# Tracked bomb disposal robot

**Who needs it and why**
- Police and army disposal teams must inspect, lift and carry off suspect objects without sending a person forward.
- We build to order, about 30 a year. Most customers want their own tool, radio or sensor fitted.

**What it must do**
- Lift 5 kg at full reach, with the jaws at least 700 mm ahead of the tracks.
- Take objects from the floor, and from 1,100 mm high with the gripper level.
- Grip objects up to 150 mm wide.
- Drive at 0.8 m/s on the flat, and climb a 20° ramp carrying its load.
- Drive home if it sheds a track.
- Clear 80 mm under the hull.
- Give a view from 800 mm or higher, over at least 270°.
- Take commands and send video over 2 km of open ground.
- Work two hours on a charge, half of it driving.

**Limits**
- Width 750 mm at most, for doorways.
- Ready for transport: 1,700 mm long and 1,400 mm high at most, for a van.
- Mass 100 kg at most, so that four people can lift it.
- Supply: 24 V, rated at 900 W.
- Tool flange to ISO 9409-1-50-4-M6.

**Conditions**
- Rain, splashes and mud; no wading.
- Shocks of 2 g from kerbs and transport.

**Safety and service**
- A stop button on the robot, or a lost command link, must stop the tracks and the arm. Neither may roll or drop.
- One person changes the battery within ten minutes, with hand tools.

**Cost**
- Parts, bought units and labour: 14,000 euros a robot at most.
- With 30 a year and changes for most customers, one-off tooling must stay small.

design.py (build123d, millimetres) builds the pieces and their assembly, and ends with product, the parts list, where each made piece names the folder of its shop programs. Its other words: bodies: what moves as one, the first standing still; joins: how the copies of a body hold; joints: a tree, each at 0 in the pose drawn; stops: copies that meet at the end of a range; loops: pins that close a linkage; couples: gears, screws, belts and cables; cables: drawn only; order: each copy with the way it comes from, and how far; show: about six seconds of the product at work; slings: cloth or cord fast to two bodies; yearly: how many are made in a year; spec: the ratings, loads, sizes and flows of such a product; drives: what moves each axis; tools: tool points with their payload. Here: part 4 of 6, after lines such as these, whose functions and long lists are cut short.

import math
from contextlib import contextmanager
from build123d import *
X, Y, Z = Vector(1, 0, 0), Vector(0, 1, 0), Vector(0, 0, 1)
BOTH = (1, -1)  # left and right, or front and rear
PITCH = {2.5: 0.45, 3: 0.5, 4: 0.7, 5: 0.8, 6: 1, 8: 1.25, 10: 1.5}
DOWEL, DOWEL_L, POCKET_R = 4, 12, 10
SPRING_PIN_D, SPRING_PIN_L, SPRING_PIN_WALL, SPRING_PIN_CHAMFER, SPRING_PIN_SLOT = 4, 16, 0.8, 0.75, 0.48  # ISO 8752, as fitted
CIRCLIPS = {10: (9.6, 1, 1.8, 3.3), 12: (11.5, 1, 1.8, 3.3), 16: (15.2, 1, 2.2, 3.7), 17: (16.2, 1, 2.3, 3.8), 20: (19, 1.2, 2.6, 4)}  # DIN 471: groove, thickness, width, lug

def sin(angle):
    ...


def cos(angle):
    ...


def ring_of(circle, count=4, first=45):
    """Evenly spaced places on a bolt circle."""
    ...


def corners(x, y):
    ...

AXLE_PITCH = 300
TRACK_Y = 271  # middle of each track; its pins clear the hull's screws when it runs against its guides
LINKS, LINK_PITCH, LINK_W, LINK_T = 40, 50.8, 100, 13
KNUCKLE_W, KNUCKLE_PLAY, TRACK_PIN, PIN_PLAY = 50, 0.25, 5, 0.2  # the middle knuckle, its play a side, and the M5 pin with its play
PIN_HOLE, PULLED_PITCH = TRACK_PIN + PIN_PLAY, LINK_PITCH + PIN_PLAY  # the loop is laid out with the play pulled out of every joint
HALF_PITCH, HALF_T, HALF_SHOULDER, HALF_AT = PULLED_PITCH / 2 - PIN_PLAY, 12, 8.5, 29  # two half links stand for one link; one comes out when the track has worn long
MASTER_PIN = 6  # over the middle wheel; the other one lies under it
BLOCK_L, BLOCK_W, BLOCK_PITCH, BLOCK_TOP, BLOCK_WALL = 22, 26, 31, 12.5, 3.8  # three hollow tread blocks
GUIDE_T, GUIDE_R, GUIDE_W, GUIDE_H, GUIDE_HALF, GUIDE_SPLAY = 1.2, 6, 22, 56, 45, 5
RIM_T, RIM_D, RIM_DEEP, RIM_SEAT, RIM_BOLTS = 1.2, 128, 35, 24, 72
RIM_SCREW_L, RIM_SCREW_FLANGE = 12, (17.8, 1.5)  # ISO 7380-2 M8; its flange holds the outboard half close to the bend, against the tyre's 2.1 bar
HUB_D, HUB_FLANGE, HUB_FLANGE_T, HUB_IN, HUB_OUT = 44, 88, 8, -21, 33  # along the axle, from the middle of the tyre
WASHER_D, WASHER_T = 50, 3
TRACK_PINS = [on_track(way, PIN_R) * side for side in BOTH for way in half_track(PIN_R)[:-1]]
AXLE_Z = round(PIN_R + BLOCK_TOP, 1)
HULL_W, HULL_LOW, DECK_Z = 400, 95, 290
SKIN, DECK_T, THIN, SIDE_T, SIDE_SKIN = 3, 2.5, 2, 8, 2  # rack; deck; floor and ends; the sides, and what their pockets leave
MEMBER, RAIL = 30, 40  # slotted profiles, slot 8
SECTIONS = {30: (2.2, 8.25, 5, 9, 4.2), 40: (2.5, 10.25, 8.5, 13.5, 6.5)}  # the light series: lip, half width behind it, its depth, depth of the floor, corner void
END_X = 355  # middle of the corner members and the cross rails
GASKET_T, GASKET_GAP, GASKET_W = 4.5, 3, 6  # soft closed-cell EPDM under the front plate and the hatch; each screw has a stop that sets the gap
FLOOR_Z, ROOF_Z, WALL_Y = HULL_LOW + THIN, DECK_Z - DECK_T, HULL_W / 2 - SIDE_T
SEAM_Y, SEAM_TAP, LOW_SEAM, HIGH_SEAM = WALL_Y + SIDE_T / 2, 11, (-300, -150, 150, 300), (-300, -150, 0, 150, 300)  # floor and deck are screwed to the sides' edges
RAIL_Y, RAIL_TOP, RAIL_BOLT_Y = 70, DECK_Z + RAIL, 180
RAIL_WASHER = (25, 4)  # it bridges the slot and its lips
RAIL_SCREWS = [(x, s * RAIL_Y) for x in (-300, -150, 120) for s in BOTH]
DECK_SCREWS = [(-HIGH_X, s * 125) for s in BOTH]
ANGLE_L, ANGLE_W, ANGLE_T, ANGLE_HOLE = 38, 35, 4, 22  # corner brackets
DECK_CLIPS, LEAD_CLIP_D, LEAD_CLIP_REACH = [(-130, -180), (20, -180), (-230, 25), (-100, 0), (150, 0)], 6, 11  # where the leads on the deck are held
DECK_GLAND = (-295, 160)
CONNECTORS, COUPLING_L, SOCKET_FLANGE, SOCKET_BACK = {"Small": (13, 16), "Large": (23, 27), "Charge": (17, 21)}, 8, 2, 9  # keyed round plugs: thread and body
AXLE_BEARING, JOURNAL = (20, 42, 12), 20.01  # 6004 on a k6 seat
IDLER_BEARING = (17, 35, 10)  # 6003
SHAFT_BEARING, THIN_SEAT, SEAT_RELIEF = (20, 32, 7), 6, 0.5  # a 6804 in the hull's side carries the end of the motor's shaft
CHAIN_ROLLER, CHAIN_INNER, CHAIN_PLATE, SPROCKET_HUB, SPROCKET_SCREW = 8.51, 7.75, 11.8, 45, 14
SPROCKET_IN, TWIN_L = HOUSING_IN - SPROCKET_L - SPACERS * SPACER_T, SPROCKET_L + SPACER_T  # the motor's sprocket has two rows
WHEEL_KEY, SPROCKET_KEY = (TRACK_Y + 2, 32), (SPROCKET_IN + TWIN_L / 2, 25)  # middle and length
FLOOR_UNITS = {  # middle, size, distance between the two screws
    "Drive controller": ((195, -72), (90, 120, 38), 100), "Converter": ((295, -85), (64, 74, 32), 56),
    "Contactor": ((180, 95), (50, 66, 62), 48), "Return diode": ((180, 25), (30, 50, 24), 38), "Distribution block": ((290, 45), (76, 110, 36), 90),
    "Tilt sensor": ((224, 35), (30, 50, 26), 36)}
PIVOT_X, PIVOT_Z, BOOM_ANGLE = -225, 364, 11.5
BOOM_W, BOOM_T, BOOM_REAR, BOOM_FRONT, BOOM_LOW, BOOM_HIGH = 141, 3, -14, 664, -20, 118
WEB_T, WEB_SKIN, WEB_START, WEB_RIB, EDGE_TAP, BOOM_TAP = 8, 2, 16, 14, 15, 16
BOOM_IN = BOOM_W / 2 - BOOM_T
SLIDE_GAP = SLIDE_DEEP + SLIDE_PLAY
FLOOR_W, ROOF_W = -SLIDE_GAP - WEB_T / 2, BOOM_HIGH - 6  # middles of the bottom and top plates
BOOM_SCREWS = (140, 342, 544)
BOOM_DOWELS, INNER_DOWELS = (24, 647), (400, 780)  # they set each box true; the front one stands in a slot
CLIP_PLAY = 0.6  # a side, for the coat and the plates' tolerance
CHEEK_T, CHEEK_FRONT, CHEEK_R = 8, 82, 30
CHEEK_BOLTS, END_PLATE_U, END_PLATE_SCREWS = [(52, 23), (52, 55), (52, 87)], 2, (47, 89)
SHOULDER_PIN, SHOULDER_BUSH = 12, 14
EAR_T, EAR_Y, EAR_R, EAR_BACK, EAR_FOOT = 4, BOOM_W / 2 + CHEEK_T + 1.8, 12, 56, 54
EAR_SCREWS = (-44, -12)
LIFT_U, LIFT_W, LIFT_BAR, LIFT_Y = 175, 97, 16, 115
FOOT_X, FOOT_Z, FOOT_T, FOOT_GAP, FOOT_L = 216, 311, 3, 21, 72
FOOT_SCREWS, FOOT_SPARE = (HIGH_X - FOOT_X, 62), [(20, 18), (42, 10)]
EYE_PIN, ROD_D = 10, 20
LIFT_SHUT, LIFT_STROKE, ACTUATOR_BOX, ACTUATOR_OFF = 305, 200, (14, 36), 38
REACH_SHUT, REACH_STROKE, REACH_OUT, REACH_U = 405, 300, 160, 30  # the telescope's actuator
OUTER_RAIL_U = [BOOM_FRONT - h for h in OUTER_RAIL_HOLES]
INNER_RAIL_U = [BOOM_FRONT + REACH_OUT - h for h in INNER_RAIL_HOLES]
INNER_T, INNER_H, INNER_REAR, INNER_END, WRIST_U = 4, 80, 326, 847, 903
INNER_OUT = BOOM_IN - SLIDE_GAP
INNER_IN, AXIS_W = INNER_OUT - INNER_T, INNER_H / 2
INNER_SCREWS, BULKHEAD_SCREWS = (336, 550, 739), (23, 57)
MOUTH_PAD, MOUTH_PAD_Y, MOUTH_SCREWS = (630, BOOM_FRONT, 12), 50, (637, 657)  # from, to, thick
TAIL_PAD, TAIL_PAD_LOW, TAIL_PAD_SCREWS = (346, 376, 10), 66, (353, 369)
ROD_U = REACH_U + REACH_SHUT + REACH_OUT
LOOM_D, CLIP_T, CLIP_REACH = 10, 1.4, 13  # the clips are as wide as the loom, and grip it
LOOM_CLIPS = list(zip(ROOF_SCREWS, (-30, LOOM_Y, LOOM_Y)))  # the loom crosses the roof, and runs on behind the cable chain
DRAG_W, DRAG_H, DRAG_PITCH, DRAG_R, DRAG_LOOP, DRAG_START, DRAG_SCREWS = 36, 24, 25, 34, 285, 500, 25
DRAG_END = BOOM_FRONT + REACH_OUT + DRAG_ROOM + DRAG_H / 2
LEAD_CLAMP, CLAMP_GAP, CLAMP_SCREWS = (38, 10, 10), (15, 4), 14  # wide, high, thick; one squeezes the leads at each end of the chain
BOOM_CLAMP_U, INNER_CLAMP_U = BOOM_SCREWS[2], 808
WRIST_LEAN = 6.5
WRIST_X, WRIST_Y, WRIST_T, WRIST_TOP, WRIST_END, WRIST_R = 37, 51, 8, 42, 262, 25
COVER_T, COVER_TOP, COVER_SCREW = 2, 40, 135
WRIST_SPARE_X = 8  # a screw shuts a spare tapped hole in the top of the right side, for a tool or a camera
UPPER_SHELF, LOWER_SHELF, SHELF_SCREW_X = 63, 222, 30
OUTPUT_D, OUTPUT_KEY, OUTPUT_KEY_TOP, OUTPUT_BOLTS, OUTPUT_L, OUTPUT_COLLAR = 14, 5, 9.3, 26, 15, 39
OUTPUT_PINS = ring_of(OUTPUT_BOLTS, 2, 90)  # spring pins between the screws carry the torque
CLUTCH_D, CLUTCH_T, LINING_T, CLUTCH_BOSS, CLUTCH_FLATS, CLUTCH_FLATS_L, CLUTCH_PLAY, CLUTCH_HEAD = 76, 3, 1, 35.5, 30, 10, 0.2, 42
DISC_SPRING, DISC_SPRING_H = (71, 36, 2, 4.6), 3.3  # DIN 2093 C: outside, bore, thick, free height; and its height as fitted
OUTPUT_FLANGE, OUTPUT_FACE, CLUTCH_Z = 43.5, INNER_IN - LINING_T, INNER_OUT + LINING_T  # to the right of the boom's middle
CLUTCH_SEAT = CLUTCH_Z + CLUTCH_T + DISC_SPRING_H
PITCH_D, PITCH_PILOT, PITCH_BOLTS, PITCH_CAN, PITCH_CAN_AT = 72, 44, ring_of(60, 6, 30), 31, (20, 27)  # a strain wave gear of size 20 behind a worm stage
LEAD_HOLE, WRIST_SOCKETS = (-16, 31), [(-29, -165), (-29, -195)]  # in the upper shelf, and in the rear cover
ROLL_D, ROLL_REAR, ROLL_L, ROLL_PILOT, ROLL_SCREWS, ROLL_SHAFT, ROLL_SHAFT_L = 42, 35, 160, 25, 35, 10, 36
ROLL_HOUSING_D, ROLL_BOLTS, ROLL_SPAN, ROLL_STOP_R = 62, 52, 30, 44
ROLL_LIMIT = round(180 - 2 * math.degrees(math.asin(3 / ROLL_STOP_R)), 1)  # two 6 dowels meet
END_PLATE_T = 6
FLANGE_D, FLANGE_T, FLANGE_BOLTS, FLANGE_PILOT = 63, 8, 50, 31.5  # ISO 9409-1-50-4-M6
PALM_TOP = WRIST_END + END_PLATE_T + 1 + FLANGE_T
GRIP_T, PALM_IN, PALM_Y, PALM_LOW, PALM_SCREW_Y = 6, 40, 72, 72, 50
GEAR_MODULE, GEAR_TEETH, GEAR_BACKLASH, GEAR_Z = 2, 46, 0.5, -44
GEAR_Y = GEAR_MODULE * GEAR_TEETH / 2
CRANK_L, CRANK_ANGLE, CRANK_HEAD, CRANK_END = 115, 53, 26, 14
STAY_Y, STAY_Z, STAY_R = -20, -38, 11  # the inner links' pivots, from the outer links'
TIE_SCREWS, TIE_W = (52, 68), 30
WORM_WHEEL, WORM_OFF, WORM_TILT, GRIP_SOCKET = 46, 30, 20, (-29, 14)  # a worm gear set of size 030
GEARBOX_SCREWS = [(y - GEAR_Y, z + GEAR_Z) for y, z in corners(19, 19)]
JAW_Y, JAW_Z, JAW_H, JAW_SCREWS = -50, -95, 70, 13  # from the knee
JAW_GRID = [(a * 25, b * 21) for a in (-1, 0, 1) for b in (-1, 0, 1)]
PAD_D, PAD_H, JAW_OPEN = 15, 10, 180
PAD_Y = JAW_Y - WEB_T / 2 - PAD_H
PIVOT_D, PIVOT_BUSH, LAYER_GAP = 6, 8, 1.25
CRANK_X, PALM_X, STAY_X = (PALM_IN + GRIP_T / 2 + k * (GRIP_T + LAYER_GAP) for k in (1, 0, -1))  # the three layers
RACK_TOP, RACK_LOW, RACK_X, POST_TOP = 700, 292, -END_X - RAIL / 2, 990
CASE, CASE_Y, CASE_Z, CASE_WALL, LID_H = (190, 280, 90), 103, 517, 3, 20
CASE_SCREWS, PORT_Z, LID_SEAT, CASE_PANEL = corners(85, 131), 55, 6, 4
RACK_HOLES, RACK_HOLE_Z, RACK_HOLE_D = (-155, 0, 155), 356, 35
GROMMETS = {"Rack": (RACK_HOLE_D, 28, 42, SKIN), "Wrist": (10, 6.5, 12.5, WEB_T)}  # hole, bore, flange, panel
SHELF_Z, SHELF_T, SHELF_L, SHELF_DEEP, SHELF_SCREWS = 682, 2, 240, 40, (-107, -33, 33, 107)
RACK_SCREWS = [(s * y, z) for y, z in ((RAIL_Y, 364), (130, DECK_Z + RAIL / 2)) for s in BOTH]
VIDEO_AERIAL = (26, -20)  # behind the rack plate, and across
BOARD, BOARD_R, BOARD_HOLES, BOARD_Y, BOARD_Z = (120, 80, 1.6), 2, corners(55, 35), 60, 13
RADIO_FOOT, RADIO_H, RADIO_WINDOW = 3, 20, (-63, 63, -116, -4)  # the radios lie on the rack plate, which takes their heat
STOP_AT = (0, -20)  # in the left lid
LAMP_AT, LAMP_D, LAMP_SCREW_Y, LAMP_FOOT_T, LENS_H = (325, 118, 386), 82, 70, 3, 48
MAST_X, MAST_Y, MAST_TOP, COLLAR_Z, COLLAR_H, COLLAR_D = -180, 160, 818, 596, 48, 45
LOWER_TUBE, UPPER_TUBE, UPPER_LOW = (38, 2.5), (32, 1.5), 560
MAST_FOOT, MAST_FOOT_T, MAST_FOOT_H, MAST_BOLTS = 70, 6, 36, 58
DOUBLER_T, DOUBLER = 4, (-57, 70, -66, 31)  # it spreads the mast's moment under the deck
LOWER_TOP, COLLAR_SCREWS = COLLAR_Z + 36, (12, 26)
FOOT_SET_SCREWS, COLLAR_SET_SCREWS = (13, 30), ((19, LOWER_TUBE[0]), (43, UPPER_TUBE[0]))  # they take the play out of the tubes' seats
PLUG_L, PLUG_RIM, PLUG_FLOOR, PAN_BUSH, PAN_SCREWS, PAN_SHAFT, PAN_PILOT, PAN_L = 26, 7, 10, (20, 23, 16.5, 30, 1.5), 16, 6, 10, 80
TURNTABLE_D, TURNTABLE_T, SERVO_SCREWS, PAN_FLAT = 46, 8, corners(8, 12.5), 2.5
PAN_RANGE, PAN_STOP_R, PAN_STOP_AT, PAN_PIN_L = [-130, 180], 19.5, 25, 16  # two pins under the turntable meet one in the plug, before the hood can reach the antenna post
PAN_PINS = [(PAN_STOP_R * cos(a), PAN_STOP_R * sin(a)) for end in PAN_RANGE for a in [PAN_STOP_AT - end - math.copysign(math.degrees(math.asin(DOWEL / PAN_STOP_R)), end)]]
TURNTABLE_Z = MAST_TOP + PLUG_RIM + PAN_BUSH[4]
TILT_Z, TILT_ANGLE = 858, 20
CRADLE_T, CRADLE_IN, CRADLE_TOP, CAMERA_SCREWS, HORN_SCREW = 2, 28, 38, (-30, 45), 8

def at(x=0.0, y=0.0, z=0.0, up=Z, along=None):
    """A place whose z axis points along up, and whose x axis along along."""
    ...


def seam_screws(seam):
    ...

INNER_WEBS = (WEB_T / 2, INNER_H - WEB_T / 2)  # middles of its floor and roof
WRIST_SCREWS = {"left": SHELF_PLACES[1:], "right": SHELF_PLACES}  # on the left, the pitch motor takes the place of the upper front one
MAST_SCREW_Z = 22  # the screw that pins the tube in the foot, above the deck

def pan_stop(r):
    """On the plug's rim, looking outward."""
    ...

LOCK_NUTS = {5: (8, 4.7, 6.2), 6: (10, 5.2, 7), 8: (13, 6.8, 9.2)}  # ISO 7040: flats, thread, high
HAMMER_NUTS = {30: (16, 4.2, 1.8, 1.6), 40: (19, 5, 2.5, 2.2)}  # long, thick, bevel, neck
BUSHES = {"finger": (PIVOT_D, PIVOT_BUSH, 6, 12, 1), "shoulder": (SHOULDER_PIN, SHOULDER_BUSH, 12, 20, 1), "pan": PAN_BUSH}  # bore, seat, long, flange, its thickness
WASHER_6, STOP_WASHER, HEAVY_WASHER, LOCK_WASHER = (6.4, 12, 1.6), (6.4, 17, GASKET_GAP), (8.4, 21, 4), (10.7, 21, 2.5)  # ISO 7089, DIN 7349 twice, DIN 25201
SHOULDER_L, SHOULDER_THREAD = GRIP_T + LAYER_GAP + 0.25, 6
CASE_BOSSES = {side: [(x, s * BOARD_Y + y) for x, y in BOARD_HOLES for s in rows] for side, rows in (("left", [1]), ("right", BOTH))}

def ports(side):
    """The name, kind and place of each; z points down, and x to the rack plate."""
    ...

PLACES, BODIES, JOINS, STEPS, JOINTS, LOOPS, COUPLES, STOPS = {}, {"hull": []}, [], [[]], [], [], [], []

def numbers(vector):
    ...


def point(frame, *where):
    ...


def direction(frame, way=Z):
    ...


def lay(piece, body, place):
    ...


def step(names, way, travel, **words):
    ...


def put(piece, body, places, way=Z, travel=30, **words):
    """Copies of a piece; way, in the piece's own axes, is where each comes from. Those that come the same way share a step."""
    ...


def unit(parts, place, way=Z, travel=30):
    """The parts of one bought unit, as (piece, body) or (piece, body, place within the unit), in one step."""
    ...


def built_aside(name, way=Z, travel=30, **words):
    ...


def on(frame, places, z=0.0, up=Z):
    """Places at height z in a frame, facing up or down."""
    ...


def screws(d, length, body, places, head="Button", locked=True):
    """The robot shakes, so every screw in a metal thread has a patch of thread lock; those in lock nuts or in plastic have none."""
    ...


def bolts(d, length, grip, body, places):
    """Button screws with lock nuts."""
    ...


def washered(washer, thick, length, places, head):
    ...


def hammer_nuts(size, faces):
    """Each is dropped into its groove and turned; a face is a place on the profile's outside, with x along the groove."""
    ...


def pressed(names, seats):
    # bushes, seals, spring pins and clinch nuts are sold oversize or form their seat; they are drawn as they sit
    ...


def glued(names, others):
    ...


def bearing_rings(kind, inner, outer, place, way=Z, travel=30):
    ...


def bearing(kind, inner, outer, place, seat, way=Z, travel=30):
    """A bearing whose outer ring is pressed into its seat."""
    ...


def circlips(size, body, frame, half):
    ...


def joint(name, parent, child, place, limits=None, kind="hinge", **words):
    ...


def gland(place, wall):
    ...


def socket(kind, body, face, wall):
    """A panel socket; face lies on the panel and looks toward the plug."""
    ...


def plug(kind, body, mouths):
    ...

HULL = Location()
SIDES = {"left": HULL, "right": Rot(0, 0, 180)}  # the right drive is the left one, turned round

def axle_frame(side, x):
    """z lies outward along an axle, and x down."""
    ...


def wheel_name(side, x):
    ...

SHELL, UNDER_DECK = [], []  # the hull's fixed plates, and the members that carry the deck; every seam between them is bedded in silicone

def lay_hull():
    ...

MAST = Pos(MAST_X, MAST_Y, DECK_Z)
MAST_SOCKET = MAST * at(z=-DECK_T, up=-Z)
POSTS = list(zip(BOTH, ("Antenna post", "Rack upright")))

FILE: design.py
def lay_deck():
    feet = [[(FOOT_X + x, s * LIFT_Y) for s in BOTH] for x in FOOT_SCREWS]
    hammer_nuts(MEMBER, [at(x, y, ROOF_Z, Z, Y) for x, y in corners(END_X, RAIL_BOLT_Y) + DECK_SCREWS + feet[0]])
    with built_aside("deck", Z, 40):
        put("Deck rail", "hull", [at(0, s * RAIL_Y, DECK_Z + RAIL / 2, X) for s in BOTH])
        screws(8, 20, "hull", [at(end * (END_X - RAIL / 2 + SECTIONS[RAIL][0]), s * RAIL_Y, DECK_Z + RAIL / 2, X * end) for end in BOTH for s in BOTH])
        put("Cross rail", "hull", [at(s * END_X, 0, DECK_Z + RAIL / 2, -Y) for s in BOTH], travel=300)
        for s, piece in POSTS:  # the head of each post's screw slides along the rear rail's groove
            with built_aside(piece.lower(), Y * s, 160):
                put(piece, "hull", [Pos(-END_X, s * RAIL_Y, RAIL_TOP)])
                screws(8, 20, "hull", [at(-END_X, s * RAIL_Y, RAIL_TOP - SECTIONS[RAIL][0], -Z)])
        hammer_nuts(RAIL, [at(x, y, DECK_Z, -Z) for x, y in RAIL_SCREWS])
        glued(put("Deck", "hull", [Pos(0, 0, ROOF_Z)], -Z), SHELL + UNDER_DECK)
        screws(6, 12, "hull", on(HULL, RAIL_SCREWS, ROOF_Z, -Z))
        put("Foot bracket", "hull", [Pos(FOOT_X, s * LIFT_Y, DECK_Z) for s in BOTH])
        bolts(6, 16, FOOT_T + DECK_T, "hull", on(HULL, feet[1], DECK_Z + FOOT_T))
        socket("Small", "hull", MAST_SOCKET, DECK_T)
        put("Mast foot", "hull", [MAST])
        put("Mast doubler", "hull", [MAST * Pos(0, 0, -DECK_T - DOUBLER_T)], -Z)
        bolts(5, 20, MAST_FOOT_T + DECK_T + DOUBLER_T, "hull", on(MAST, ring_of(MAST_BOLTS), MAST_FOOT_T))
        clips = [at(x, y + LEAD_CLIP_REACH, DECK_Z, Z, Y) for x, y in DECK_CLIPS]
        put("Lead clip", "hull", clips)
        bolts(5, 16, 2 * CLIP_T + 0.2 + DECK_T, "hull", [clip * Pos(0, 0, 2 * CLIP_T + 0.2) for clip in clips])
        gland(Pos(*DECK_GLAND, DECK_Z), DECK_T)
        plug("Small", "hull", [MAST_SOCKET * Pos(0, 0, SOCKET_FLANGE)])
    washered("Rail washer", RAIL_WASHER[1], 55, on(HULL, corners(END_X, RAIL_BOLT_Y), RAIL_TOP), "Cap")
    screws(6, 10, "hull", on(HULL, DECK_SCREWS, DECK_Z))
    screws(4, 10, "hull", on(HULL, seam_screws(HIGH_SEAM), DECK_Z))
    screws(6, 12, "hull", on(HULL, feet[0], DECK_Z + FOOT_T))

    ears = [(PIVOT_X + x, s * RAIL_Y) for x in EAR_SCREWS for s in BOTH]
    hammer_nuts(RAIL, on(HULL, ears, RAIL_TOP) + [at(END_X, LAMP_SCREW_Y, RAIL_TOP, Z, Y)])
    for side in ("Left", "Right"):
        put(f"{side} pivot bracket", "hull", [Pos(PIVOT_X, 0, RAIL_TOP)])
    unit([("Lamp", "hull"), ("Lamp lens", "hull")], at(*LAMP_AT, X), Y)
    screws(6, 16, "hull", on(HULL, ears, RAIL_TOP + EAR_T))
    screws(6, 12, "hull", on(HULL, [(END_X, LAMP_SCREW_Y)], RAIL_TOP + LAMP_FOOT_T))


RACK = at(RACK_X, up=-X, along=-Y)
CASES = {side: RACK * Pos(-s * CASE_Y, CASE_Z, SKIN) for s, side in zip(BOTH, SIDES)}


def lay_case(side, plate):
    """Every lead to the hull, the arm and the mast is plugged in under a case."""
    case, boards = CASES[side], [CASES[side] * Pos(0, s * BOARD_Y, BOARD_Z) for s in BOTH]
    with built_aside(side + " case", -X, 50):
        shell = put(f"{side.capitalize()} case", "hull", [case])
        for _, kind, place in ports(side):
            if kind == "Gland":  # that of the aerials has an insert with a hole for each lead
                gland(case * place, CASE_WALL)
            else:
                socket(kind, "hull", case * place, CASE_WALL)
        if side == "left":
            put("Main board", "hull", boards[:1], travel=100)
            glued(shell, plate)  # its back is sealed on the plate, round the radios
        else:
            put("Motor board", "hull", boards, travel=100)
        screws(3, 8, "hull", on(case, CASE_BOSSES[side], BOARD_Z + BOARD[2]), locked=False)
        lid = case * Pos(0, 0, CASE[2])
        if side == "left":
            with built_aside("button lid", -X, 60):
                put("Button lid", "hull", [lid])
                button = lid * Pos(*STOP_AT, LID_H)
                unit([("Stop button body", "hull"), ("Stop button head", "hull")], button)
                put("Stop button nut", "hull", [button * at(z=-CASE_WALL, up=-Z)])
                put("Stop button contacts", "hull", [button], -Z)
        else:
            put("Case lid", "hull", [lid])
        screws(4, 16, "hull", on(lid, CASE_SCREWS, LID_SEAT), locked=False)
    screws(5, 12, "hull", on(case, CASE_SCREWS, -SKIN, -Z), locked=False)
    for _, kind, place in ports(side):
        if kind != "Gland":
            plug(kind, "hull", [case * place * Pos(0, 0, SOCKET_FLANGE)])


def lay_rack():
    for s in BOTH:
        angle = at(-END_X, s * (RAIL_Y + RAIL / 2), RAIL_TOP, Z, Y * s)
        faces = [angle * Pos(ANGLE_HOLE, 0), angle * at(z=ANGLE_HOLE, up=X, along=Z)]
        hammer_nuts(RAIL, faces)
        put("Corner bracket", "hull", [angle])
        screws(6, 16, "hull", [face * Pos(0, 0, ANGLE_T) for face in faces])
    put("Whip antenna", "hull", [Pos(-END_X, RAIL_Y, POST_TOP)])
    top = [(s * RAIL_Y, SHELF_Z) for s in BOTH]
    hammer_nuts(RAIL, [RACK * at(y, z, along=Y if z > RAIL_TOP else X) for y, z in RACK_SCREWS + top])
    with built_aside("rack", -X, 20):
        plate, radios = put("Rack plate", "hull", [RACK]), CASES["left"] * Pos(0, -BOARD_Y)
        for name, s in zip(("Command radio", "Video transmitter"), BOTH):
            put(name, "hull", [radios * Pos(0, s * BOARD_HOLES[0][1])])
        screws(3, 6, "hull", on(radios, BOARD_HOLES, RADIO_FOOT))
        put("Rack grommet", "hull", on(RACK, [(y, RACK_HOLE_Z) for y in RACK_HOLES]))
        shelf = Pos(RACK_X - SKIN, 0, SHELF_Z)
        with built_aside("shelf", -X, 20):
            put("Antenna shelf", "hull", [shelf])
            aerial = shelf * Pos(-VIDEO_AERIAL[0], VIDEO_AERIAL[1], RACK_TOP - SHELF_Z)
            unit([("Video antenna stem", "hull"), ("Video antenna cap", "hull")], aerial)
            put("Thin nut M6", "hull", [aerial * at(z=-SHELF_T, up=-Z)], travel=10)
        bolts(5, 12, SKIN + SHELF_T, "hull", on(RACK, [(y, SHELF_Z) for y in SHELF_SCREWS], 0, -Z))
    screws(6, 12, "hull", on(RACK, RACK_SCREWS, SKIN))
    screws(6, 16, "hull", on(RACK, top, SKIN + SHELF_T))
    for side in SIDES:
        lay_case(side, plate)


PLUG = Pos(MAST_X, MAST_Y, MAST_TOP)
TILT = Location((MAST_X, MAST_Y, TILT_Z), (0, TILT_ANGLE, 0))


def lay_mast():
    radial = lambda z, r, way=Y: at(MAST_X, MAST_Y + way.Y * r, z, way)
    put("Lower mast", "hull", [MAST * Pos(0, 0, MAST_FOOT_T)], travel=40)
    screws(4, 8, "hull", [radial(DECK_Z + MAST_SCREW_Z, (COLLAR_D + 1) / 2)])
    put("Mast collar", "hull", [Pos(MAST_X, MAST_Y, COLLAR_Z)], travel=50)
    put("Upper mast", "hull", [Pos(MAST_X, MAST_Y, UPPER_LOW)], travel=100)
    screws(4, 10, "hull", [radial(COLLAR_Z + z, (COLLAR_D + 1) / 2) for z in COLLAR_SCREWS])
    screws(4, 4, "hull", [MAST * at(-LOWER_TUBE[0] / 2 - 4, 0, z, -X) for z in FOOT_SET_SCREWS] + [at(MAST_X - d / 2 - 4, MAST_Y, COLLAR_Z + z, -X) for z, d in COLLAR_SET_SCREWS], "Set")
    with built_aside("pan motor", Z, 120):
        head = put("Mast plug", "hull", [PLUG])
        unit([("Pan motor", "hull"), ("Pan motor shaft", "pan")], PLUG * Pos(0, 0, -PLUG_L), -Z, 45)
        screws(2.5, 16, "hull", on(PLUG, ring_of(PAN_SCREWS, 2, 0), PLUG_FLOOR - PLUG_L), "Cap")
        pressed(put("Pan bush", "hull", [PLUG * Pos(0, 0, PLUG_RIM)]), head)
        stop = put("Dowel 4x12", "hull", [PLUG * pan_stop(PAN_BUSH[1] / 2 + 0.1)], travel=10)
        pressed(stop, head)
    screws(4, 8, "hull", [radial(MAST_TOP - PLUG_L + PLUG_FLOOR / 2, UPPER_TUBE[0] / 2, -Y)])
    table, axis = Pos(MAST_X, MAST_Y, TURNTABLE_Z), at(MAST_X, MAST_Y, TILT_Z, -Y)
    with built_aside("turntable", Z, 30):
        disc = put("Turntable", "pan", [table])
        pins = put("Dowel 4x16", "pan", on(table, PAN_PINS, TURNTABLE_T - PAN_PIN_L), -Z, 10)
        pressed(pins, disc)
        unit([("Tilt servo", "pan"), ("Tilt servo horns", "camera", Rot(0, 0, -TILT_ANGLE))], axis, Y)
        screws(3, 12, "pan", on(table, SERVO_SCREWS, 0, -Z), "Countersunk")
    screws(4, 16, "pan", [table * at(PAN_FLAT + 16, 0, TURNTABLE_T / 2, X)], "Set")
    with built_aside("camera", direction(TILT), 70):
        unit([("Camera", "camera"), ("Camera hood", "camera"), ("Camera window", "camera")], TILT)
        put("Camera cradle", "camera", [TILT], -Z)
        screws(6, 10, "camera", on(TILT, [(x, 0) for x in CAMERA_SCREWS], CRADLE_TOP - CRADLE_T, -Z))
    for d, length, x in ((5, 10, 0), (3, 6, HORN_SCREW + 1)):
        screws(d, length, "camera", [TILT * at(x, s * (CRADLE_IN + CRADLE_T), 0, Y * s) for s in BOTH])
    joint("camera pan", "hull", "pan", table, PAN_RANGE)  # the controller keeps the hood from the right while the boom stands above 46 degrees
    STOPS.extend({"joint": "camera pan", "at": end, "between": [pin, *stop]} for end, pin in zip(PAN_RANGE, pins))
    joint("camera tilt", "pan", "camera", axis, [TILT_ANGLE - 45, TILT_ANGLE + 45])


BOOM = Location((PIVOT_X, 0, PIVOT_Z), (0, -BOOM_ANGLE, 0))
WRIST = Location(point(BOOM, WRIST_U, 0, AXIS_W), (0, -WRIST_LEAN, 0))
PALM = WRIST * Pos(0, 0, -PALM_TOP)
KNEE = (GEAR_Y + CRANK_L * sin(CRANK_ANGLE), GEAR_Z - CRANK_L * cos(CRANK_ANGLE))
HANDS = {"right": -1, "left": 1}  # the right crank is the driven one
GRIP_RANGE = [round(math.degrees(math.asin((half - PAD_Y - GEAR_Y) / CRANK_L)) - CRANK_ANGLE, 1) for half in (0.2, JAW_OPEN / 2)]


def flat(hand, x=0.0):
    """A layer of the gripper, with x outward and y up."""
    return PALM * at(x, up=X * HANDS[hand], along=Y * HANDS[hand])


def slanted(hand, x, y=0.0, z=0.0):
    """A link's place: it points from its pivot to the finger."""
    return flat(hand, x) * Location((GEAR_Y + y, GEAR_Z + z), CRANK_ANGLE - 90)


def bushed(piece, body, place, pivots, toward):
    """A link with a bush in each pivot; the flanges look along toward."""
    with built_aside(f"{body} {len(PLACES.get(piece, []))}", -toward, 12):
        link = put(piece, body, [place])
        pressed(put("Finger bush", body, [at(*(point(place, s, 0, 0) + toward * GRIP_T / 2), toward) for s in pivots], travel=8), link)
    return link


def spring_pins(body, faces, seats, sunk=0):
    """Each is driven in through two pieces, flush with its face or so far below."""
    pins = put("Spring pin", body, [face * Pos(0, 0, -sunk) for face in faces], travel=SPRING_PIN_L + sunk + 2)
    for seat in seats:
        pressed(pins, [seat])


def pivot_screw(body, place, s, toward):
    put("Shoulder screw, thread lock", body, [at(*(point(place, s, 0, 0) + toward * (GRIP_T / 2 + LAYER_GAP - SHOULDER_L)), -toward)], travel=15)


def lay_palm_face(face, end):
    """A palm plate with the fingers, inner links and following crank of that face."""
    out = direction(PALM, X) * face
    with built_aside(end + " of the gripper", out, 30):
        put(f"{end.capitalize()} palm plate", "palm", [PALM * at(face * PALM_X, up=X)])
        for hand in HANDS:
            body, link = f"{hand} {end} link", slanted(hand, face * STAY_X, STAY_Y, STAY_Z)
            bushed("Inner link", body, link, (0, CRANK_L), out)
            pivot_screw("palm", link, 0, out)
            put("Finger", f"{hand} finger", [flat(hand, face * PALM_X) * Pos(*KNEE)], Z * HANDS[hand] * face, 12)
            pivot_screw(f"{hand} finger", link, CRANK_L, out)
            joint(body, "palm", body, link)
            LOOPS.append({"between": [body, f"{hand} finger"], "at": numbers(point(link, CRANK_L, 0, 0)), "axis": numbers(out)})
        follower = slanted("left", face * CRANK_X)
        bushed("Following crank", "left crank", follower, (0, CRANK_L), -out)
        pivot_screw("palm", follower, 0, -out)
        pivot_screw("left finger", follower, CRANK_L, -out)
    outer = PALM * at(face * (PALM_IN + GRIP_T), up=X)
    screws(4, 16, "palm", on(outer, GEARBOX_SCREWS + [(s * PALM_SCREW_Y, -WEB_T / 2) for s in BOTH], 0, Z * face), "Countersunk")


GRIP_PLUG = PALM * at(0, -GEAR_Y, GEAR_Z, X) * at(*GRIP_SOCKET, 0, -X)


def lay_gripper(stop):
    roof, shaft = PALM * at(z=-WEB_T / 2, along=Y), slanted("right", 0)
    with built_aside("palm roof", direction(PALM, -Z), 30):
        plate = put("Palm roof", "palm", [roof])
        pin = put("Dowel 6x12", "palm", [roof * Pos(-ROLL_STOP_R, 0, WEB_T / 2 - 6)], travel=10)
        pressed(pin, plate)
    STOPS.extend({"joint": "wrist roll", "at": s * ROLL_LIMIT, "between": pin + stop} for s in BOTH)
    screws(6, 16, "palm", on(roof, ring_of(FLANGE_BOLTS), -WEB_T / 2, -Z))
    with built_aside("grip motor", direction(PALM, -Z), 20):
        step([lay("Grip motor", "palm", PALM * at(0, -GEAR_Y, GEAR_Z, X)), lay("Grip motor shaft", "right crank", shaft)], Z, 20)
        plug("Small", "palm", [GRIP_PLUG])
        hubs = put("Output hub", "right crank", [shaft * at(z=s * (CRANK_X - GRIP_T / 2 - OUTPUT_L), up=Z * s) for s in BOTH])
    for face, end in zip(BOTH, ("front", "rear")):
        lay_palm_face(face, end)
    for hand in HANDS:
        finger, jaw = f"{hand} finger", flat(hand) * at(KNEE[0] + JAW_Y, KNEE[1] + JAW_Z, 0, X)
        with built_aside(hand + " jaw", direction(PALM, -Z), 80):
            put("Jaw", finger, [jaw])
            put("Jaw pad", finger, on(jaw, JAW_GRID, -WEB_T / 2, -Z))
            screws(4, 12, finger, on(jaw, JAW_GRID, WEB_T / 2))
        screws(4, 12, finger, [jaw * at(x * JAW_SCREWS, s * (PALM_IN + GRIP_T), 0, Y * s) for x in BOTH for s in BOTH])
        joint(finger, f"{hand} crank", finger, flat(hand) * Pos(*KNEE))
    for face in BOTH:
        driver, out = slanted("right", face * CRANK_X), direction(PALM, X) * face
        link = bushed("Driven crank", "right crank", driver, [CRANK_L], -out)
        spring_pins("right crank", on(driver, OUTPUT_PINS, -face * GRIP_T / 2, -Z * face), [*link, hubs[face > 0]])
        screws(5, 16, "right crank", on(driver, ring_of(OUTPUT_BOLTS), -face * GRIP_T / 2, -Z * face))
        pivot_screw("right finger", driver, CRANK_L, -out)
    for hand in HANDS:
        tie = slanted(hand, 0) * at(up=Y)
        put("Crank tie", f"{hand} crank", [tie], travel=30)
        screws(4, 12, f"{hand} crank", [tie * at(x, s * (CRANK_X + GRIP_T / 2), 0, Y * s) for x in TIE_SCREWS for s in BOTH])
    joint("grip", "palm", "right crank", shaft, GRIP_RANGE)
    joint("left crank", "palm", "left crank", slanted("left", 0))
    COUPLES.append({"follows": "left crank", "drive": "grip", "ratio": 1, "between": ["Following crank-1", "Driven crank-1"]})


PITCH_AXIS = BOOM * at(WRIST_U, 0, AXIS_W, -Y)
WRIST_COVERS = {end: WRIST * at(s * WRIST_X, up=X * s, along=Y * s) for s, end in zip(BOTH, ("Front", "Rear"))}


def lay_wrist():
    seat, shelf = WRIST * at(z=-WRIST_END, along=Y), WRIST * Pos(0, 0, -LOWER_SHELF)
    put("Lower shelf", "wrist", [shelf])
    unit([("Roll motor", "wrist"), ("Roll motor shaft", "palm")], shelf * at(z=WEB_T / 2, up=-Z, along=Y), -Z, 45)
    screws(4, 16, "wrist", on(shelf, ring_of(ROLL_SCREWS, first=0), -WEB_T / 2, -Z), "Countersunk")
    with built_aside("roll spindle", direction(seat, -Z), 40):  # its bearings are pressed like those of an axle
        end_plate = put("Wrist end plate", "wrist", [WRIST * Pos(0, 0, -WRIST_END - END_PLATE_T)], -Z)
        stop = put("Dowel 6x12", "wrist", [WRIST * Pos(0, ROLL_STOP_R, -WRIST_END - 12)], -Z, 10)
        pressed(stop, end_plate)
        first = bearing_rings("Axle bearing", "palm", "wrist", seat)
        spindle = put("Roll spindle", "palm", [seat], -Z, 50)
        housing = put("Roll housing", "wrist", [seat], travel=40)
        pressed(first[1:], housing)
        pressed([first[0], bearing("Axle bearing", "palm", "wrist", seat * Pos(0, 0, ROLL_SPAN - AXLE_BEARING[2]), housing)], spindle)
        put("Circlip 20", "palm", [seat * Pos(0, 0, ROLL_SPAN)], travel=10)
        pressed(put("Dowel 6x12", "palm", [seat * Pos(FLANGE_BOLTS / 2, 0, WRIST_END - PALM_TOP - 6)], -Z, 10), spindle)
    screws(4, 50, "wrist", on(shelf, ring_of(ROLL_BOLTS), WEB_T / 2), "Cap")
    lay_gripper(stop)
    plates = {side: WRIST * at(0, s * (WRIST_Y - WRIST_T / 2), 0, -Y * s, X * s) for s, side in zip(BOTH, SIDES)}
    shelf_screws = lambda side, z: screws(5, 16, "wrist", on(plates[side], [place for place in WRIST_SCREWS[side] if place[1] == -z], -WRIST_T / 2, -Z))
    with built_aside("pitch motor", direction(WRIST), 260):
        put("Right wrist side", "wrist", [plates["right"]])
        screws(4, 8, "wrist", [plates["right"] * at(WRIST_SPARE_X, WRIST_TOP, 0, Y)])
        upper = WRIST * Pos(0, 0, -UPPER_SHELF)
        put("Upper shelf", "wrist", [upper], Y)
        shelf_screws("right", UPPER_SHELF)
        put("Wrist grommet", "wrist", on(upper, [LEAD_HOLE], -WEB_T / 2))
        output = step([lay("Pitch motor", "wrist", WRIST * at(up=-Y)), lay("Pitch motor output", "inner boom", PITCH_AXIS)], Y, 40)[1]
        screws(5, 16, "wrist", on(plates["right"], PITCH_BOLTS, -WRIST_T / 2, -Z), "Countersunk")
    shelf_screws("right", LOWER_SHELF)
    with built_aside("left wrist side", Y, 20):
        side = put("Left wrist side", "wrist", [plates["left"]])
        bearing("Pitch bearing", "inner boom", "wrist", plates["left"] * Pos(0, 0, WRIST_T / 2 - THIN_SEAT), side)
        put("Pitch pivot", "inner boom", [PITCH_AXIS * at(up=-Z)], travel=12)
    for z in (UPPER_SHELF, LOWER_SHELF):
        shelf_screws("left", z)
    for end, cover in WRIST_COVERS.items():
        with built_aside(end.lower() + " wrist cover", direction(cover), 30):
            put(end + " wrist cover", "wrist", [cover])
            for face in on(cover, WRIST_SOCKETS * (end == "Rear"), COVER_T):
                socket("Small", "wrist", face, COVER_T)
        screws(4, 12, "wrist", on(cover, [(y * (WRIST_Y - WRIST_T / 2), -COVER_SCREW) for y in BOTH], COVER_T))
    plug("Small", "wrist", on(WRIST_COVERS["Rear"], WRIST_SOCKETS, COVER_T + SOCKET_FLANGE))
    joint("wrist pitch", "inner boom", "wrist", PITCH_AXIS, [-20, 111])
    joint("wrist roll", "wrist", "palm", seat, [-ROLL_LIMIT, ROLL_LIMIT])
    return output


def upright(y):
    """The place of a boom plate that stands on edge."""
    return BOOM * at(y=y, up=-Y)


def across(s, d, length, body, places, half, head="Button"):
    """Screws from one side of the boom."""
    screws(d, length, body, [BOOM * at(u, s * half, w, Y * s) for u, w in places], head)


def doweled(piece, body, w, stations, outside):
    """A floor or roof, with two dowels in each edge that stand through the side plates."""
    plate = put(piece, body, [BOOM * Pos(0, 0, w)])
    pressed(put("Dowel 4x12", body, [BOOM * at(u, s * (outside - DOWEL_L), w, Y * s) for u in stations for s in BOTH], travel=10), plate)


def lay_slide(place, wall, length):
    """A ball slide, screwed to a plate of the inner boom; the place lies on the outer boom's wall, with z inward."""
    unit([("Slide outer rail", "boom", Pos(BOOM_FRONT, 0)), ("Slide inner rail", "inner boom", at(BOOM_FRONT + REACH_OUT, 0, SLIDE_GAP, -Z))], place, -Z, 10)
    screws(4, length, "inner boom", on(place, [(u, 0) for u in INNER_RAIL_U], SLIDE_GAP + wall))


def inner_side_with_slide(s, side):
    with built_aside(side + " inner side", Y * s, 20):
        plate = put(f"{side.capitalize()} inner side", "inner boom", [upright(s * (INNER_OUT - INNER_T / 2))])
        lay_slide(BOOM * at(0, s * BOOM_IN, AXIS_W, -Y * s), INNER_T, 8)
        if side == "right":
            glued(put("Clutch lining", "inner boom", [PITCH_AXIS * at(z=INNER_IN, up=-Z), PITCH_AXIS * Pos(0, 0, INNER_OUT)], travel=10), plate)


def lay_clutch(output):
    """It holds the gear's output still with the inner boom, up to its slip torque."""
    body, head = "inner boom", PITCH_AXIS * Pos(0, 0, CLUTCH_SEAT + CLUTCH_T)
    with built_aside("clutch", -Y, 25):
        hub = put("Clutch hub", body, [PITCH_AXIS])
        put("Disc spring", body, [PITCH_AXIS * Pos(0, 0, CLUTCH_Z + CLUTCH_T)], -Z, 20)
        put("Clutch disc", body, [PITCH_AXIS * Pos(0, 0, CLUTCH_Z)], -Z, 20)
    screws(5, 25, body, on(head, ring_of(OUTPUT_BOLTS)))
    spring_pins(body, on(head, OUTPUT_PINS), [*hub, output], sunk=7)


def boom_side_with_cheek(s, side):
    with built_aside(side + " boom side", Y * s, 20):
        put(f"{side.capitalize()} boom side", "boom", [upright(s * (BOOM_W - BOOM_T) / 2)])
        cheek = put("Boom cheek", "boom", [upright(s * (BOOM_W + CHEEK_T) / 2)], -Z * s)
        bolts(5, 20, BOOM_T + CHEEK_T, "boom", [BOOM * at(u, s * (BOOM_W / 2 + CHEEK_T), w, Y * s) for u, w in CHEEK_BOLTS])
        pressed(put("Shoulder bush", "boom", [BOOM * at(0, s * (BOOM_W / 2 + CHEEK_T), 0, Y * s)]), cheek)


def sleeve(u, s):
    return BOOM * at(u, s * (ROD_D / 2 + 0.1), AXIS_W, Y * s)


REAR_EYE = BOOM * at(REACH_U, 0, AXIS_W, X, -Z)

def lay_inner_boom():
    """Each part is screwed to the left side as it comes, and the right side closes the box."""
    body = "inner boom"
    floor, roof = ([(u, w) for u in INNER_SCREWS] for w in INNER_WEBS)
    bulkhead, hub = [(INNER_END - WEB_T / 2, w) for w in BULKHEAD_SCREWS], [(WRIST_U + u, AXIS_W + w) for u, w in ring_of(OUTPUT_BOLTS)]
    doweled("Inner floor", body, INNER_WEBS[0], INNER_DOWELS, INNER_OUT)
    lay_slide(BOOM * Pos(0, 0, -SLIDE_GAP), WEB_T, 12)
    inner_side_with_slide(1, "left")
    across(1, 4, 12, body, floor, INNER_OUT)
    put("Inner bulkhead", body, [BOOM * at(INNER_END - WEB_T / 2, up=-X, along=Z)], X)
    across(1, 5, 16, body, bulkhead, INNER_OUT)
    put("Rod pin", body, [BOOM * at(ROD_U, 0.1 - INNER_OUT, AXIS_W, Y)], -Z, 20)
    put("Rod sleeve", body, [sleeve(ROD_U, 1)], -Z, 115)
    unit([("Telescope actuator", "boom"), ("Telescope rod", body, Pos(0, 0, ROD_U - REACH_U))], REAR_EYE, direction(REAR_EYE.inverse(), -Y), 80)
    put("Rod sleeve", body, [sleeve(ROD_U, -1)], travel=50)
    with built_aside("inner roof", -Y, 20):
        doweled("Inner roof", body, INNER_WEBS[1], INNER_DOWELS, INNER_OUT)
    across(1, 4, 12, body, roof, INNER_OUT)
    with built_aside("wrist", -Y, 20):
        output = lay_wrist()
    across(1, 5, 12, body, hub, INNER_OUT)
    inner_side_with_slide(-1, "right")
    across(-1, 4, 12, body, floor + roof, INNER_OUT)
    across(-1, 5, 16, body, bulkhead, INNER_OUT)
    lay_clutch(output)
    for s in BOTH:
        middle = sum(TAIL_PAD[:2]) * (s > 0)  # the left pad is the right one, turned round
        put("Tail pad", body, [BOOM * at(middle, s * (INNER_OUT + TAIL_PAD[2] / 2), 0, Y * s, -X * s)], travel=10)
        across(s, 4, 25, body, [(u, INNER_WEBS[1]) for u in TAIL_PAD_SCREWS], INNER_OUT + TAIL_PAD[2], "Countersunk")


def lay_boom():
    lay_inner_boom()
    rails, end = [(u, AXIS_W) for u in OUTER_RAIL_U], [(END_PLATE_U, w) for w in END_PLATE_SCREWS]
    floor, roof = ([(u, w) for u in BOOM_SCREWS] for w in (FLOOR_W, ROOF_W))
    with built_aside("boom floor", direction(BOOM, -Z), 30):
        doweled("Boom floor", "boom", FLOOR_W, BOOM_DOWELS, BOOM_W / 2)
        put("Mouth pad", "boom", [upright(s * MOUTH_PAD_Y) for s in BOTH], Y, 10)
        screws(4, 16, "boom", on(BOOM, [(u, s * MOUTH_PAD_Y) for u in MOUTH_SCREWS for s in BOTH], FLOOR_W - WEB_T / 2, -Z), locked=False)
    screws(4, 12, "boom", on(BOOM, [(u, 0) for u in OUTER_RAIL_U], FLOOR_W - WEB_T / 2, -Z))
    put("Rear pin", "boom", [BOOM * at(REACH_U, 0.1 - BOOM_W / 2, AXIS_W, Y)], travel=90)
    put("Rear sleeve", "boom", [sleeve(REACH_U, s) for s in BOTH], travel=65)
    boom_side_with_cheek(1, "left")
    across(1, 5, 16, "boom", floor, BOOM_W / 2)
    across(1, 4, 8, "boom", rails, BOOM_W / 2, "Countersunk")
    put("Boom end plate", "boom", [BOOM * at(END_PLATE_U, up=-X, along=Z)])
    across(1, 5, 20, "boom", end, BOOM_W / 2 + CHEEK_T)
    with built_aside("boom roof", -Y, 20):
        doweled("Boom roof", "boom", ROOF_W, BOOM_DOWELS, BOOM_W / 2)
    across(1, 5, 16, "boom", roof, BOOM_W / 2)
    boom_side_with_cheek(-1, "right")
    across(-1, 5, 16, "boom", floor + roof, BOOM_W / 2)
    across(-1, 4, 8, "boom", rails, BOOM_W / 2, "Countersunk")
    across(-1, 5, 20, "boom", end, BOOM_W / 2 + CHEEK_T)
    bar = BOOM * at(LIFT_U, 0, LIFT_W, Y)
    put("Lift bar", "boom", [bar], travel=210)
    circlips(LIFT_BAR, "boom", bar, BOOM_W / 2 + CLIP_PLAY)
    top = ROOF_W + WEB_T / 2
    put("Cable chain", "boom", [upright(0)], Y)
    screws(4, 10, "boom", on(BOOM, [(DRAG_START + 10, s * DRAG_SCREWS) for s in BOTH], top + 3))
    screws(4, 10, "inner boom", on(BOOM, [(DRAG_END, s * DRAG_SCREWS) for s in BOTH], INNER_H + 3))
    for body, u, w in (("boom", BOOM_CLAMP_U, top), ("inner boom", INNER_CLAMP_U, INNER_H)):
        put("Lead clamp", body, [BOOM * at(u, 0, w, X)], Y, 15)
        screws(4, 16, body, on(BOOM, [(u, s * CLAMP_SCREWS) for s in BOTH], w + LEAD_CLAMP[1]))
    clips = [BOOM * at(u, y - CLIP_REACH, top, Z, -Y) for u, y in LOOM_CLIPS]
    put("Cable clip", "boom", clips)
    screws(5, 10, "boom", [clip * Pos(0, 0, 2 * CLIP_T + 0.2) for clip in clips])
    joint("telescope", "boom", "inner boom", REAR_EYE, [-REACH_OUT, REACH_STROKE - REACH_OUT], "slide")


def lay_arm():
    pivot = at(PIVOT_X, 0, PIVOT_Z, -Y)
    with built_aside("arm", Z, 60):
        lay_boom()
    put("Shoulder pin", "hull", [pivot], travel=180)
    circlips(SHOULDER_PIN, "hull", pivot, EAR_Y + EAR_T + CLIP_PLAY)
    joint("shoulder", "hull", "boom", pivot, [-BOOM_ANGLE, 59.8 - BOOM_ANGLE])
    for s, side in zip(BOTH, SIDES):
        foot, eye = at(FOOT_X, s * LIFT_Y, FOOT_Z, Y * s), BOOM * at(LIFT_U, s * LIFT_Y, LIFT_W, Y * s)
        line, case, ram = eye.position - foot.position, f"{side} lift actuator", f"{side} lift rod"
        place = at(*foot.position, line.normalized(), line.cross(Y).normalized())
        names = [lay("Lift actuator", case, place), lay("Lift rod", ram, place * Pos(0, 0, line.length))]
        STEPS[-1].append({"put": names, "turn": {"at": numbers(eye.position), "axis": [0, -1, 0], "angle": 12}, "from": [0, s, 0], "travel": 30})
        put("Circlip 10", "boom", [eye * Pos(0, 0, ROD_D / 2 + 0.3)], travel=8)
        put("Foot pin", "hull", [foot], travel=40)
        circlips(EYE_PIN, "hull", foot, FOOT_GAP / 2 + FOOT_T + 0.1)
        joint(case, "hull", case, foot)
        joint(ram, case, ram, place, [round(LIFT_SHUT - line.length, 1), round(LIFT_SHUT + LIFT_STROKE - line.length, 1)], "slide")
        LOOPS.append({"between": [ram, "boom"], "at": numbers(eye.position), "axis": [0, 1, 0]})


def lay_wheel(side, x):
    wheel, frame = wheel_name(side, x), axle_frame(side, x) * Pos(0, 0, TRACK_Y)
    with built_aside(wheel, direction(frame), 90):
        hub = put("Drive hub" if x else "Idler hub", wheel, [frame])
        if not x:
            for s, z in zip(BOTH, (HUB_OUT - IDLER_BEARING[2], HUB_IN)):
                bearing("Idler bearing", "hull", wheel, frame * Pos(0, 0, z), hub, Z * s)
            joint(wheel, "hull", wheel, at(*frame.position, Y))
        put("Plain rim half", wheel, [frame * at(up=-Z)], -Z, 70)
        unit([("Tyre", wheel), ("Inner tube", wheel)], frame, travel=80)
        put("Rim half", wheel, [frame], travel=50)
        put("Rim screw, thread lock", wheel, on(frame, ring_of(RIM_BOLTS), RIM_T), travel=RIM_SCREW_L + 2)
    washer, thick, body, z = ("Wheel washer", WASHER_T, wheel, HUB_OUT) if x else ("Heavy washer M8", HEAVY_WASHER[2], "hull", HUB_OUT + 0.1)
    put(washer, body, [frame * Pos(0, 0, z)])
    screws(8, 20, body, [frame * Pos(0, 0, z + thick)], "Cap")


def track_pin(pin, s):
    screws(TRACK_PIN, 110, "hull", [at(*(pin + Y * s * LINK_W / 2), Y * s)], "Cap", locked=False)
    put("Lock nut M5", "hull", [at(*(pin - Y * s * LINK_W / 2), -Y * s)], travel=12)


def lay_link(name, k, a, b, s):
    """The link from pin a to pin b; it is pinned at once to the one before."""
    along = (b - a).normalized()
    link = at(*(a + b) / 2, along.cross(Y), along)
    if k == HALF_AT:
        put("Half link", "hull", [link * Pos(-PULLED_PITCH / 4, 0)], travel=25)
    elif k % 2:
        put("Track link", "hull", [link], travel=25)
    else:
        with built_aside(name, direction(link), 70):
            put("Track link", "hull", [link])
            put("Track guide", "hull", [link * Pos(0, 0, GUIDE_T - LINK_T / 2)], -Z, 5)
            put("Guide screw", "hull", on(link, [(0, y * BLOCK_PITCH) for y in BOTH], -LINK_T / 2, -Z), travel=12)
    if k % (LINKS // 2) != MASTER_PIN:
        track_pin(a, s)
    if k == HALF_AT:
        put("Half link", "hull", [link * Pos(PULLED_PITCH / 4, 0)], travel=25)
        track_pin(link.position, s)


def lay_track(side, s):
    """Each half is pinned up link by link on the bench, and drawn over the soft tyres from its end; two master pins close the loop, and the short chain's axle is jacked out to stretch it."""
    pins, masters = [pin + Vector(0, s * TRACK_Y, AXLE_Z) for pin in TRACK_PINS], (MASTER_PIN, MASTER_PIN + LINKS // 2)
    for first, end, way in zip(masters, ("front", "rear"), (X, -X)):
        with built_aside(f"{side} track, {end} half", way, 480):
            for k in [(first + n) % LINKS for n in range(LINKS // 2)]:
                lay_link(f"{side} link {k}", k, pins[k], pins[(k + 1) % LINKS], s)
    for k in masters:
        track_pin(pins[k], s)


lay_hull()
lay_deck()
lay_rack()
lay_arm()
lay_mast()
for SIDE, SIGN in zip(SIDES, BOTH):
    for AXLE_X in (-AXLE_PITCH, 0, AXLE_PITCH):
        lay_wheel(SIDE, AXLE_X)
    lay_track(SIDE, SIGN)


def copies(piece, shape):
    return [place * shape for place in PLACES[piece]]


# ================================================================ pieces
def made(material, finish, *names):
    return {name: {"folder": name.lower().replace(" ", "_"), "material": material, "finish": finish} for name in names}


def bought(name, material, finish, grams, threads=(), **words):
    return {"bought": name, "material": material, "finish": finish, "grams": grams, **({"threads": list(threads)} if threads else {}), **words}


def threads(d, places, depth, male=False, pitch=None):
    """Threads that run from each place against its z axis."""
    places = [p if isinstance(p, Location) else Pos(*p) for p in places]
    return [{"male": male, "d": d, "pitch": pitch or PITCH[d], "from": numbers(p.position), "to": numbers(point(p, 0, 0, -depth))} for p in places]


def under(places, z=0.0):
    return on(HULL, places, z, -Z)


def coupling(kind, place, male=False):
    """The thread of a plug's ring, from its mouth, or that of a unit's socket, from its foot."""
    return threads(CONNECTORS[kind][0], [place * Pos(0, 0, COUPLING_L * male)], COUPLING_L, male, 1)


def unit_feet(name):
    return threads(4, under([(0, s * FLOOR_UNITS[name][2] / 2) for s in BOTH]), 9)


PLATE, SHEET, PROFILE, BLACK, BRIGHT = "aluminium 6061-T6", "aluminium 5052-H32", "aluminium 6063-T6", "black paint", "stainless steel"
SCREW_NORMS = {"Button": "ISO7380", "Cap": "ISO4762", "Hexagon": "ISO4017", "Countersunk": "ISO10642", "Set": "ISO4026"}
BLACK_SCREWS = ("Hexagon screw M8x120", "Hexagon screw M10x30", "Countersunk screw M4x8")  # black zinc flake
DRIVE_MOTOR = "planetary gear motor 72 mm, 24 V, 350 W, 68 rpm, 40 N m, suppressed, with spring brake, Hall encoder and keyed socket"
LIFT_ACTUATOR = "electric linear actuator 24 V, 1500 N, 10 mm/s, stroke 200, with end switches and Hall encoder"
REACH_ACTUATOR = "electric linear actuator 24 V, 500 N, 15 mm/s, stroke 300, with end switches and Hall encoder"
PITCH_MOTOR = "geared actuator 24 V 1.7 rpm, 52 N m, self-locking worm stage and strain wave gear size 20, flange output in its own bearing, with encoder and potentiometer"
GRIP_MOTOR = "worm gear motor size 030, 24 V 2.5 rpm, 30 N m, self-locking, two keyed 14 mm shafts, with encoder, potentiometer and keyed socket"
ROLL_MOTOR = "planetary gear motor 42 mm, 24 V, 5 rpm, 10 N m, keyed shaft, with brake and encoder"
PAN_MOTOR = "planetary gear motor 28 mm, 24 V, 3.5 rpm, 2 N m, with encoder"
TILT_SERVO = "two-shaft servo 12 V, digital, 180 deg, 3.2 N m, with potentiometer"
SLIDE = "two-rail ball slide 35 x 500, 40 kg a pair, for a gap of 10.2 to 10.8, opens 350, with M4 press nuts"
TYRE = "pneumatic tyre 4.10/3.50-4 with inner tube, 260 x 85, 135 kg"
TENSION_SPROCKET = "idler sprocket 08B-1, 15 teeth, on a sealed ball bearing 17 x 35 x 10, 6 kN"
ROLLER = "polyurethane roller 48 x 24, bore 8, nylon hub, 40 kg"
GLAND = "black nylon cable gland M20 x 1.5, cable 7 to 13 mm, IP68"
STOP = "emergency stop button, 22 mm hole, 40 mm head, latching, 2 NC, IP65"
ISOLATOR = "battery isolator switch 48 V 100 A, 22 mm hole"
ENCLOSURE = "ABS enclosure 280 x 190 x 110, IP65, with inserts and knock-outs"
CAMERA = "zoom video camera 12 V 5 W with RS-485 control, in a hooded housing, IP66"
CONNECTOR = {"Small": "keyed round connector 13 mm, up to 9 pins, 5 A, IP68, {}", "Large": "keyed round connector 23 mm, up to 19 pins, 30 A, IP68, {}",
             "Charge": "keyed round connector 17 mm, 2 touch-proof female contacts, 10 A, IP68, {}"}
LAMP = "LED spot lamp 12 V 10 W, 82 mm, with foot"
VIDEO = "mushroom antenna 5.8 GHz, 50 ohm, bulkhead mount"

PIECES = {
    **made(PLATE, BLACK, "Hull side", "Deck", "Front plate", "Rear plate", "Rack plate", "Left boom side", "Right boom side", "Boom cheek", "Boom floor", "Boom roof", "Boom end plate",
           "Left inner side", "Right inner side", "Inner floor", "Inner roof", "Inner bulkhead", "Left wrist side", "Right wrist side", "Front wrist cover", "Rear wrist cover",
           "Hatch", "Lower mast", "Upper mast", "Mast collar", "Mast foot"),
    **made(PLATE, "black anodised", "Mast plug", "Turntable", "Jack block", "Slot cover"),
    **made(PLATE, "aluminium", "Hull floor", "Mast doubler", "Bearing housing", "Axle spacer", "Shaft spacer", "Motor plate", "Motor post", "Rear sleeve", "Rod sleeve", "Upper shelf", "Lower shelf", "Wrist end plate", "Roll housing",
           "Palm roof", "Front palm plate", "Rear palm plate", "Crank tie", "Inner link", "Finger", "Jaw"),
    **made("aluminium 7075-T6", "aluminium", "Driven crank", "Following crank", "Roll spindle", "Stub axle", "Output hub", "Pitch pivot", "Tension post"),
    **made("aluminium 7075-T6", "black anodised", "Clutch hub", "Clutch disc"),
    **made(PLATE, "gold", "Drive hub", "Idler hub"),
    **made(PROFILE, "black anodised", "Frame member", "Cross rail", "Deck rail", "Rack upright", "Antenna post"),
    **made(SHEET, BLACK, "Left tail arm", "Right tail arm", "Antenna shelf", "Camera cradle"),
    **made(SHEET, "aluminium", "Battery tray", "Chain guard", "Short guard"),
    **made("stainless steel 304", BRIGHT, "Rail washer", "Wheel washer", "Left pivot bracket", "Right pivot bracket"),
    **made("stainless steel 303", BRIGHT, "Shoulder pin", "Foot pin"),
    **made("stainless steel 420", BRIGHT, "Lift bar", "Rear pin", "Rod pin"),  # bar as sold, hardened and tempered to 700 MPa
    **made("stainless spring steel 301", BRIGHT, "Track guide"),
    **made("steel C45", "zinc steel", "Axle"),
    **made("steel DC01", "gold", "Rim half", "Plain rim half"),
    **made("PP-GF30", "black plastic", "Track link"),  # it takes up no water, so the loop keeps its length
    **made("acetal (POM)", "black plastic", "Half link", "Mouth pad", "Tail pad", "Lead clamp"),
    **made("phenolic laminate", "black plastic", "Clutch lining"),
    **made("foam", "black rubber", "Hatch gasket", "Front gasket"),
    **made("FR4", "green plastic", "Main board", "Motor board"),
    **{name: {"bought": f"{SCREW_NORMS[name.split()[0]]} {name.split()[2].rstrip(',')}", "finish": "blackened steel" if name.split(",")[0] in BLACK_SCREWS else BRIGHT} for name in PLACES if " screw M" in name},
    **{f"Lock nut M{d}": {"bought": f"ISO7040 M{d}"} for d in LOCK_NUTS},
    "Standoff M4": {"bought": f"STANDOFF M4x{THIN + GASKET_GAP}"},
    "Thin nut M6": {"bought": "ISO4035 M6"},
    "Thin nut M8": {"bought": "ISO4035 M8"},
    "Washer M6": {"bought": "ISO7089 M6"},
    "Guide screw": {"bought": "TAPPING 3.5x9.5"},
    **{f"Dowel 4x{length}": {"bought": f"ISO2338 4x{length}", "finish": "blackened steel"} for length in (DOWEL_L, PAN_PIN_L)},
    "Spring pin": bought("slotted spring pin ISO 8752 4 x 16, heavy duty, 11.24 kN", "spring steel", "blackened steel", 0.933),
    "Disc spring": bought("disc spring DIN 2093 C, {} x {} x {}, free height {}, 5140 N".format(*DISC_SPRING), "spring steel", "blackened steel", 46),
    "Dowel 6x12": {"bought": "ISO2338 6x12"},
    **{f"{kind} bearing {part} ring": {"bought": f"BEARING {size}"} for kind, size in (("Axle", 6004), ("Idler", 6003), ("Shaft", 6804)) for part in ("inner", "outer")},
    **{f"Pitch bearing {part} ring": bought("thin section bearing 35 x 47 x 7, radial, sealed, 4.7 kN", "steel", "steel", 14) for part in ("inner", "outer")},
    **{f"Hammer nut {size}": bought(f"hammer nut for profile {size}, slot 8, M6, steel", "steel", "zinc steel", grams, threads(6, [(0, 0, neck)], neck + thick))
       for (size, (_, thick, _, neck)), grams in zip(HAMMER_NUTS.items(), (3.2, 4.6))},
    **{f"Circlip {size}": bought(f"shaft circlip DIN 471 {size} x {thick}, groove {floor} x {thick + 0.1:g}", "spring steel", "steel", size / 20, flexible=True) for size, (floor, thick, _, _) in CIRCLIPS.items()},
    **{f"Key 6x{length}": bought(f"parallel key DIN6885 A 6 x 6 x {length}, steel C45", "steel", "steel", round(0.27 * length)) for _, length in (WHEEL_KEY, SPROCKET_KEY)},
    **{f"{kind.capitalize()} bush": bought("flanged plain bush {} x {} x {}, flange {}, plastic".format(*size), "plastic", "dark grey plastic", round(size[0] ** 2 / 140, 1)) for kind, size in BUSHES.items()},
    "Heavy washer M8": bought("heavy washer DIN 7349 M8, 21 x 4, zinc steel", "steel", "zinc steel", 9),
    "Heavy washer M6": bought("heavy washer DIN 7349 M6, 17 x 3, zinc steel", "steel", "zinc steel", 4.6),
    "Lock washer M10": bought("wedge lock washer pair DIN 25201 M10, 21 x 2.5, stainless", "stainless steel", BRIGHT, 4.4),
    "Shoulder screw, thread lock": bought(f"low-head shoulder screw {PIVOT_D} x {SHOULDER_L}, M5, stainless", "stainless steel", BRIGHT, 4, threads(5, [(0, 0, -SHOULDER_L)], SHOULDER_THREAD, True)),
    "Rim screw, thread lock": bought(f"flanged button head screw M8 x {RIM_SCREW_L}, ISO 7380-2, stainless", "stainless steel", BRIGHT, 9.2, threads(8, [(0, 0, 0)], RIM_SCREW_L, True)),
    "Shaft seal": bought("rotary shaft seal 25 x 42 x 7, type A, nbr", "rubber NBR", "black rubber", 13),
    "Corner bracket": bought("corner bracket for profile 40, 38 x 38 x 35, cast aluminium", "aluminium", "aluminium", 36),
    "Cable gland": bought(GLAND, "pa6", "black plastic", 13, threads(20, [(0, 0, 0)], 8, True, 1.5)),
    "Gland nut": bought(GLAND, "pa6", "black plastic", 2, threads(20, [(0, 0, 5)], 5, pitch=1.5)),
    **{f"{kind} grommet": bought(f"rubber grommet for a {hole} mm hole, {hole} x {bore}, {thick} mm panel", "rubber", "black rubber", hole // 6, flexible=True) for kind, (hole, bore, _, thick) in GROMMETS.items()},
    "Cable clip": bought("black nylon cable clip for 10 mm, M5", "pa6", "black plastic", 1.2),
    "Lead clip": bought("black nylon cable clip for 6 mm, M5", "pa6", "black plastic", 0.9),
    "Hull clip": bought("black nylon cable clip for 16 mm, M6", "pa6", "black plastic", 1.8),
    "Battery pad": bought("self-adhesive EPDM foam strip 25 x 160 x 10", "foam", "black rubber", 6),
    "Wear strip": bought("self-adhesive nylon wear strip 20 x 4, 245 long", "pa6", "white plastic", 22),
    **{f"{kind} socket": bought(CONNECTOR[kind].format("panel socket"), "pa6", "black plastic", grams, threads(d, [(0, 0, 0)], SOCKET_BACK, True, 1) + threads(d, [(0, 0, SOCKET_FLANGE + COUPLING_L)], COUPLING_L, True, 1))
       for (kind, (d, _)), grams in zip(CONNECTORS.items(), (5, 16, 9))},
    **{f"{kind} socket nut": bought(CONNECTOR[kind].format("panel socket"), "pa6", "black plastic", grams, threads(d, [(0, 0, 3)], 3, pitch=1)) for (kind, (d, _)), grams in zip(CONNECTORS.items(), (0.5, 1, 0.7))},
    "Small plug": bought(CONNECTOR["Small"].format("straight plug"), "pa6", "black plastic", 9, coupling("Small", at(up=-Z))),
    "Large plug": bought(CONNECTOR["Large"].format("elbow plug"), "pa6", "black plastic", 32, coupling("Large", at(up=-Z))),
    "Battery plug": bought("keyed touch-proof battery plug, elbow, 2 x 80 A and 2 charging pins", "pa6", "black plastic", 45, coupling("Large", at(up=-Z))),
    "Tyre": bought(TYRE, "rubber", "black rubber", 850),
    "Inner tube": bought(TYRE, "butyl rubber", "black rubber", 190, flexible=True),
    "Sprocket": bought("sprocket 08B-1, 15 teeth, finish-bored 20, keyway 6, one set screw", "steel C45", "steel", 341, threads(6, [at(0, SPROCKET_HUB / 2, SPROCKET_SCREW, Y)], 12.5)),
    "Twin sprocket": bought("double sprocket for two 08B-1 chains, 15 teeth, bore 20, keyway 6", "steel C45", "steel", 400, threads(6, [at(0, SPROCKET_HUB / 2, TWIN_L / 2, Y)], 12.5)),
    "Tension sprocket": bought(TENSION_SPROCKET, "steel C45", "steel", 150),
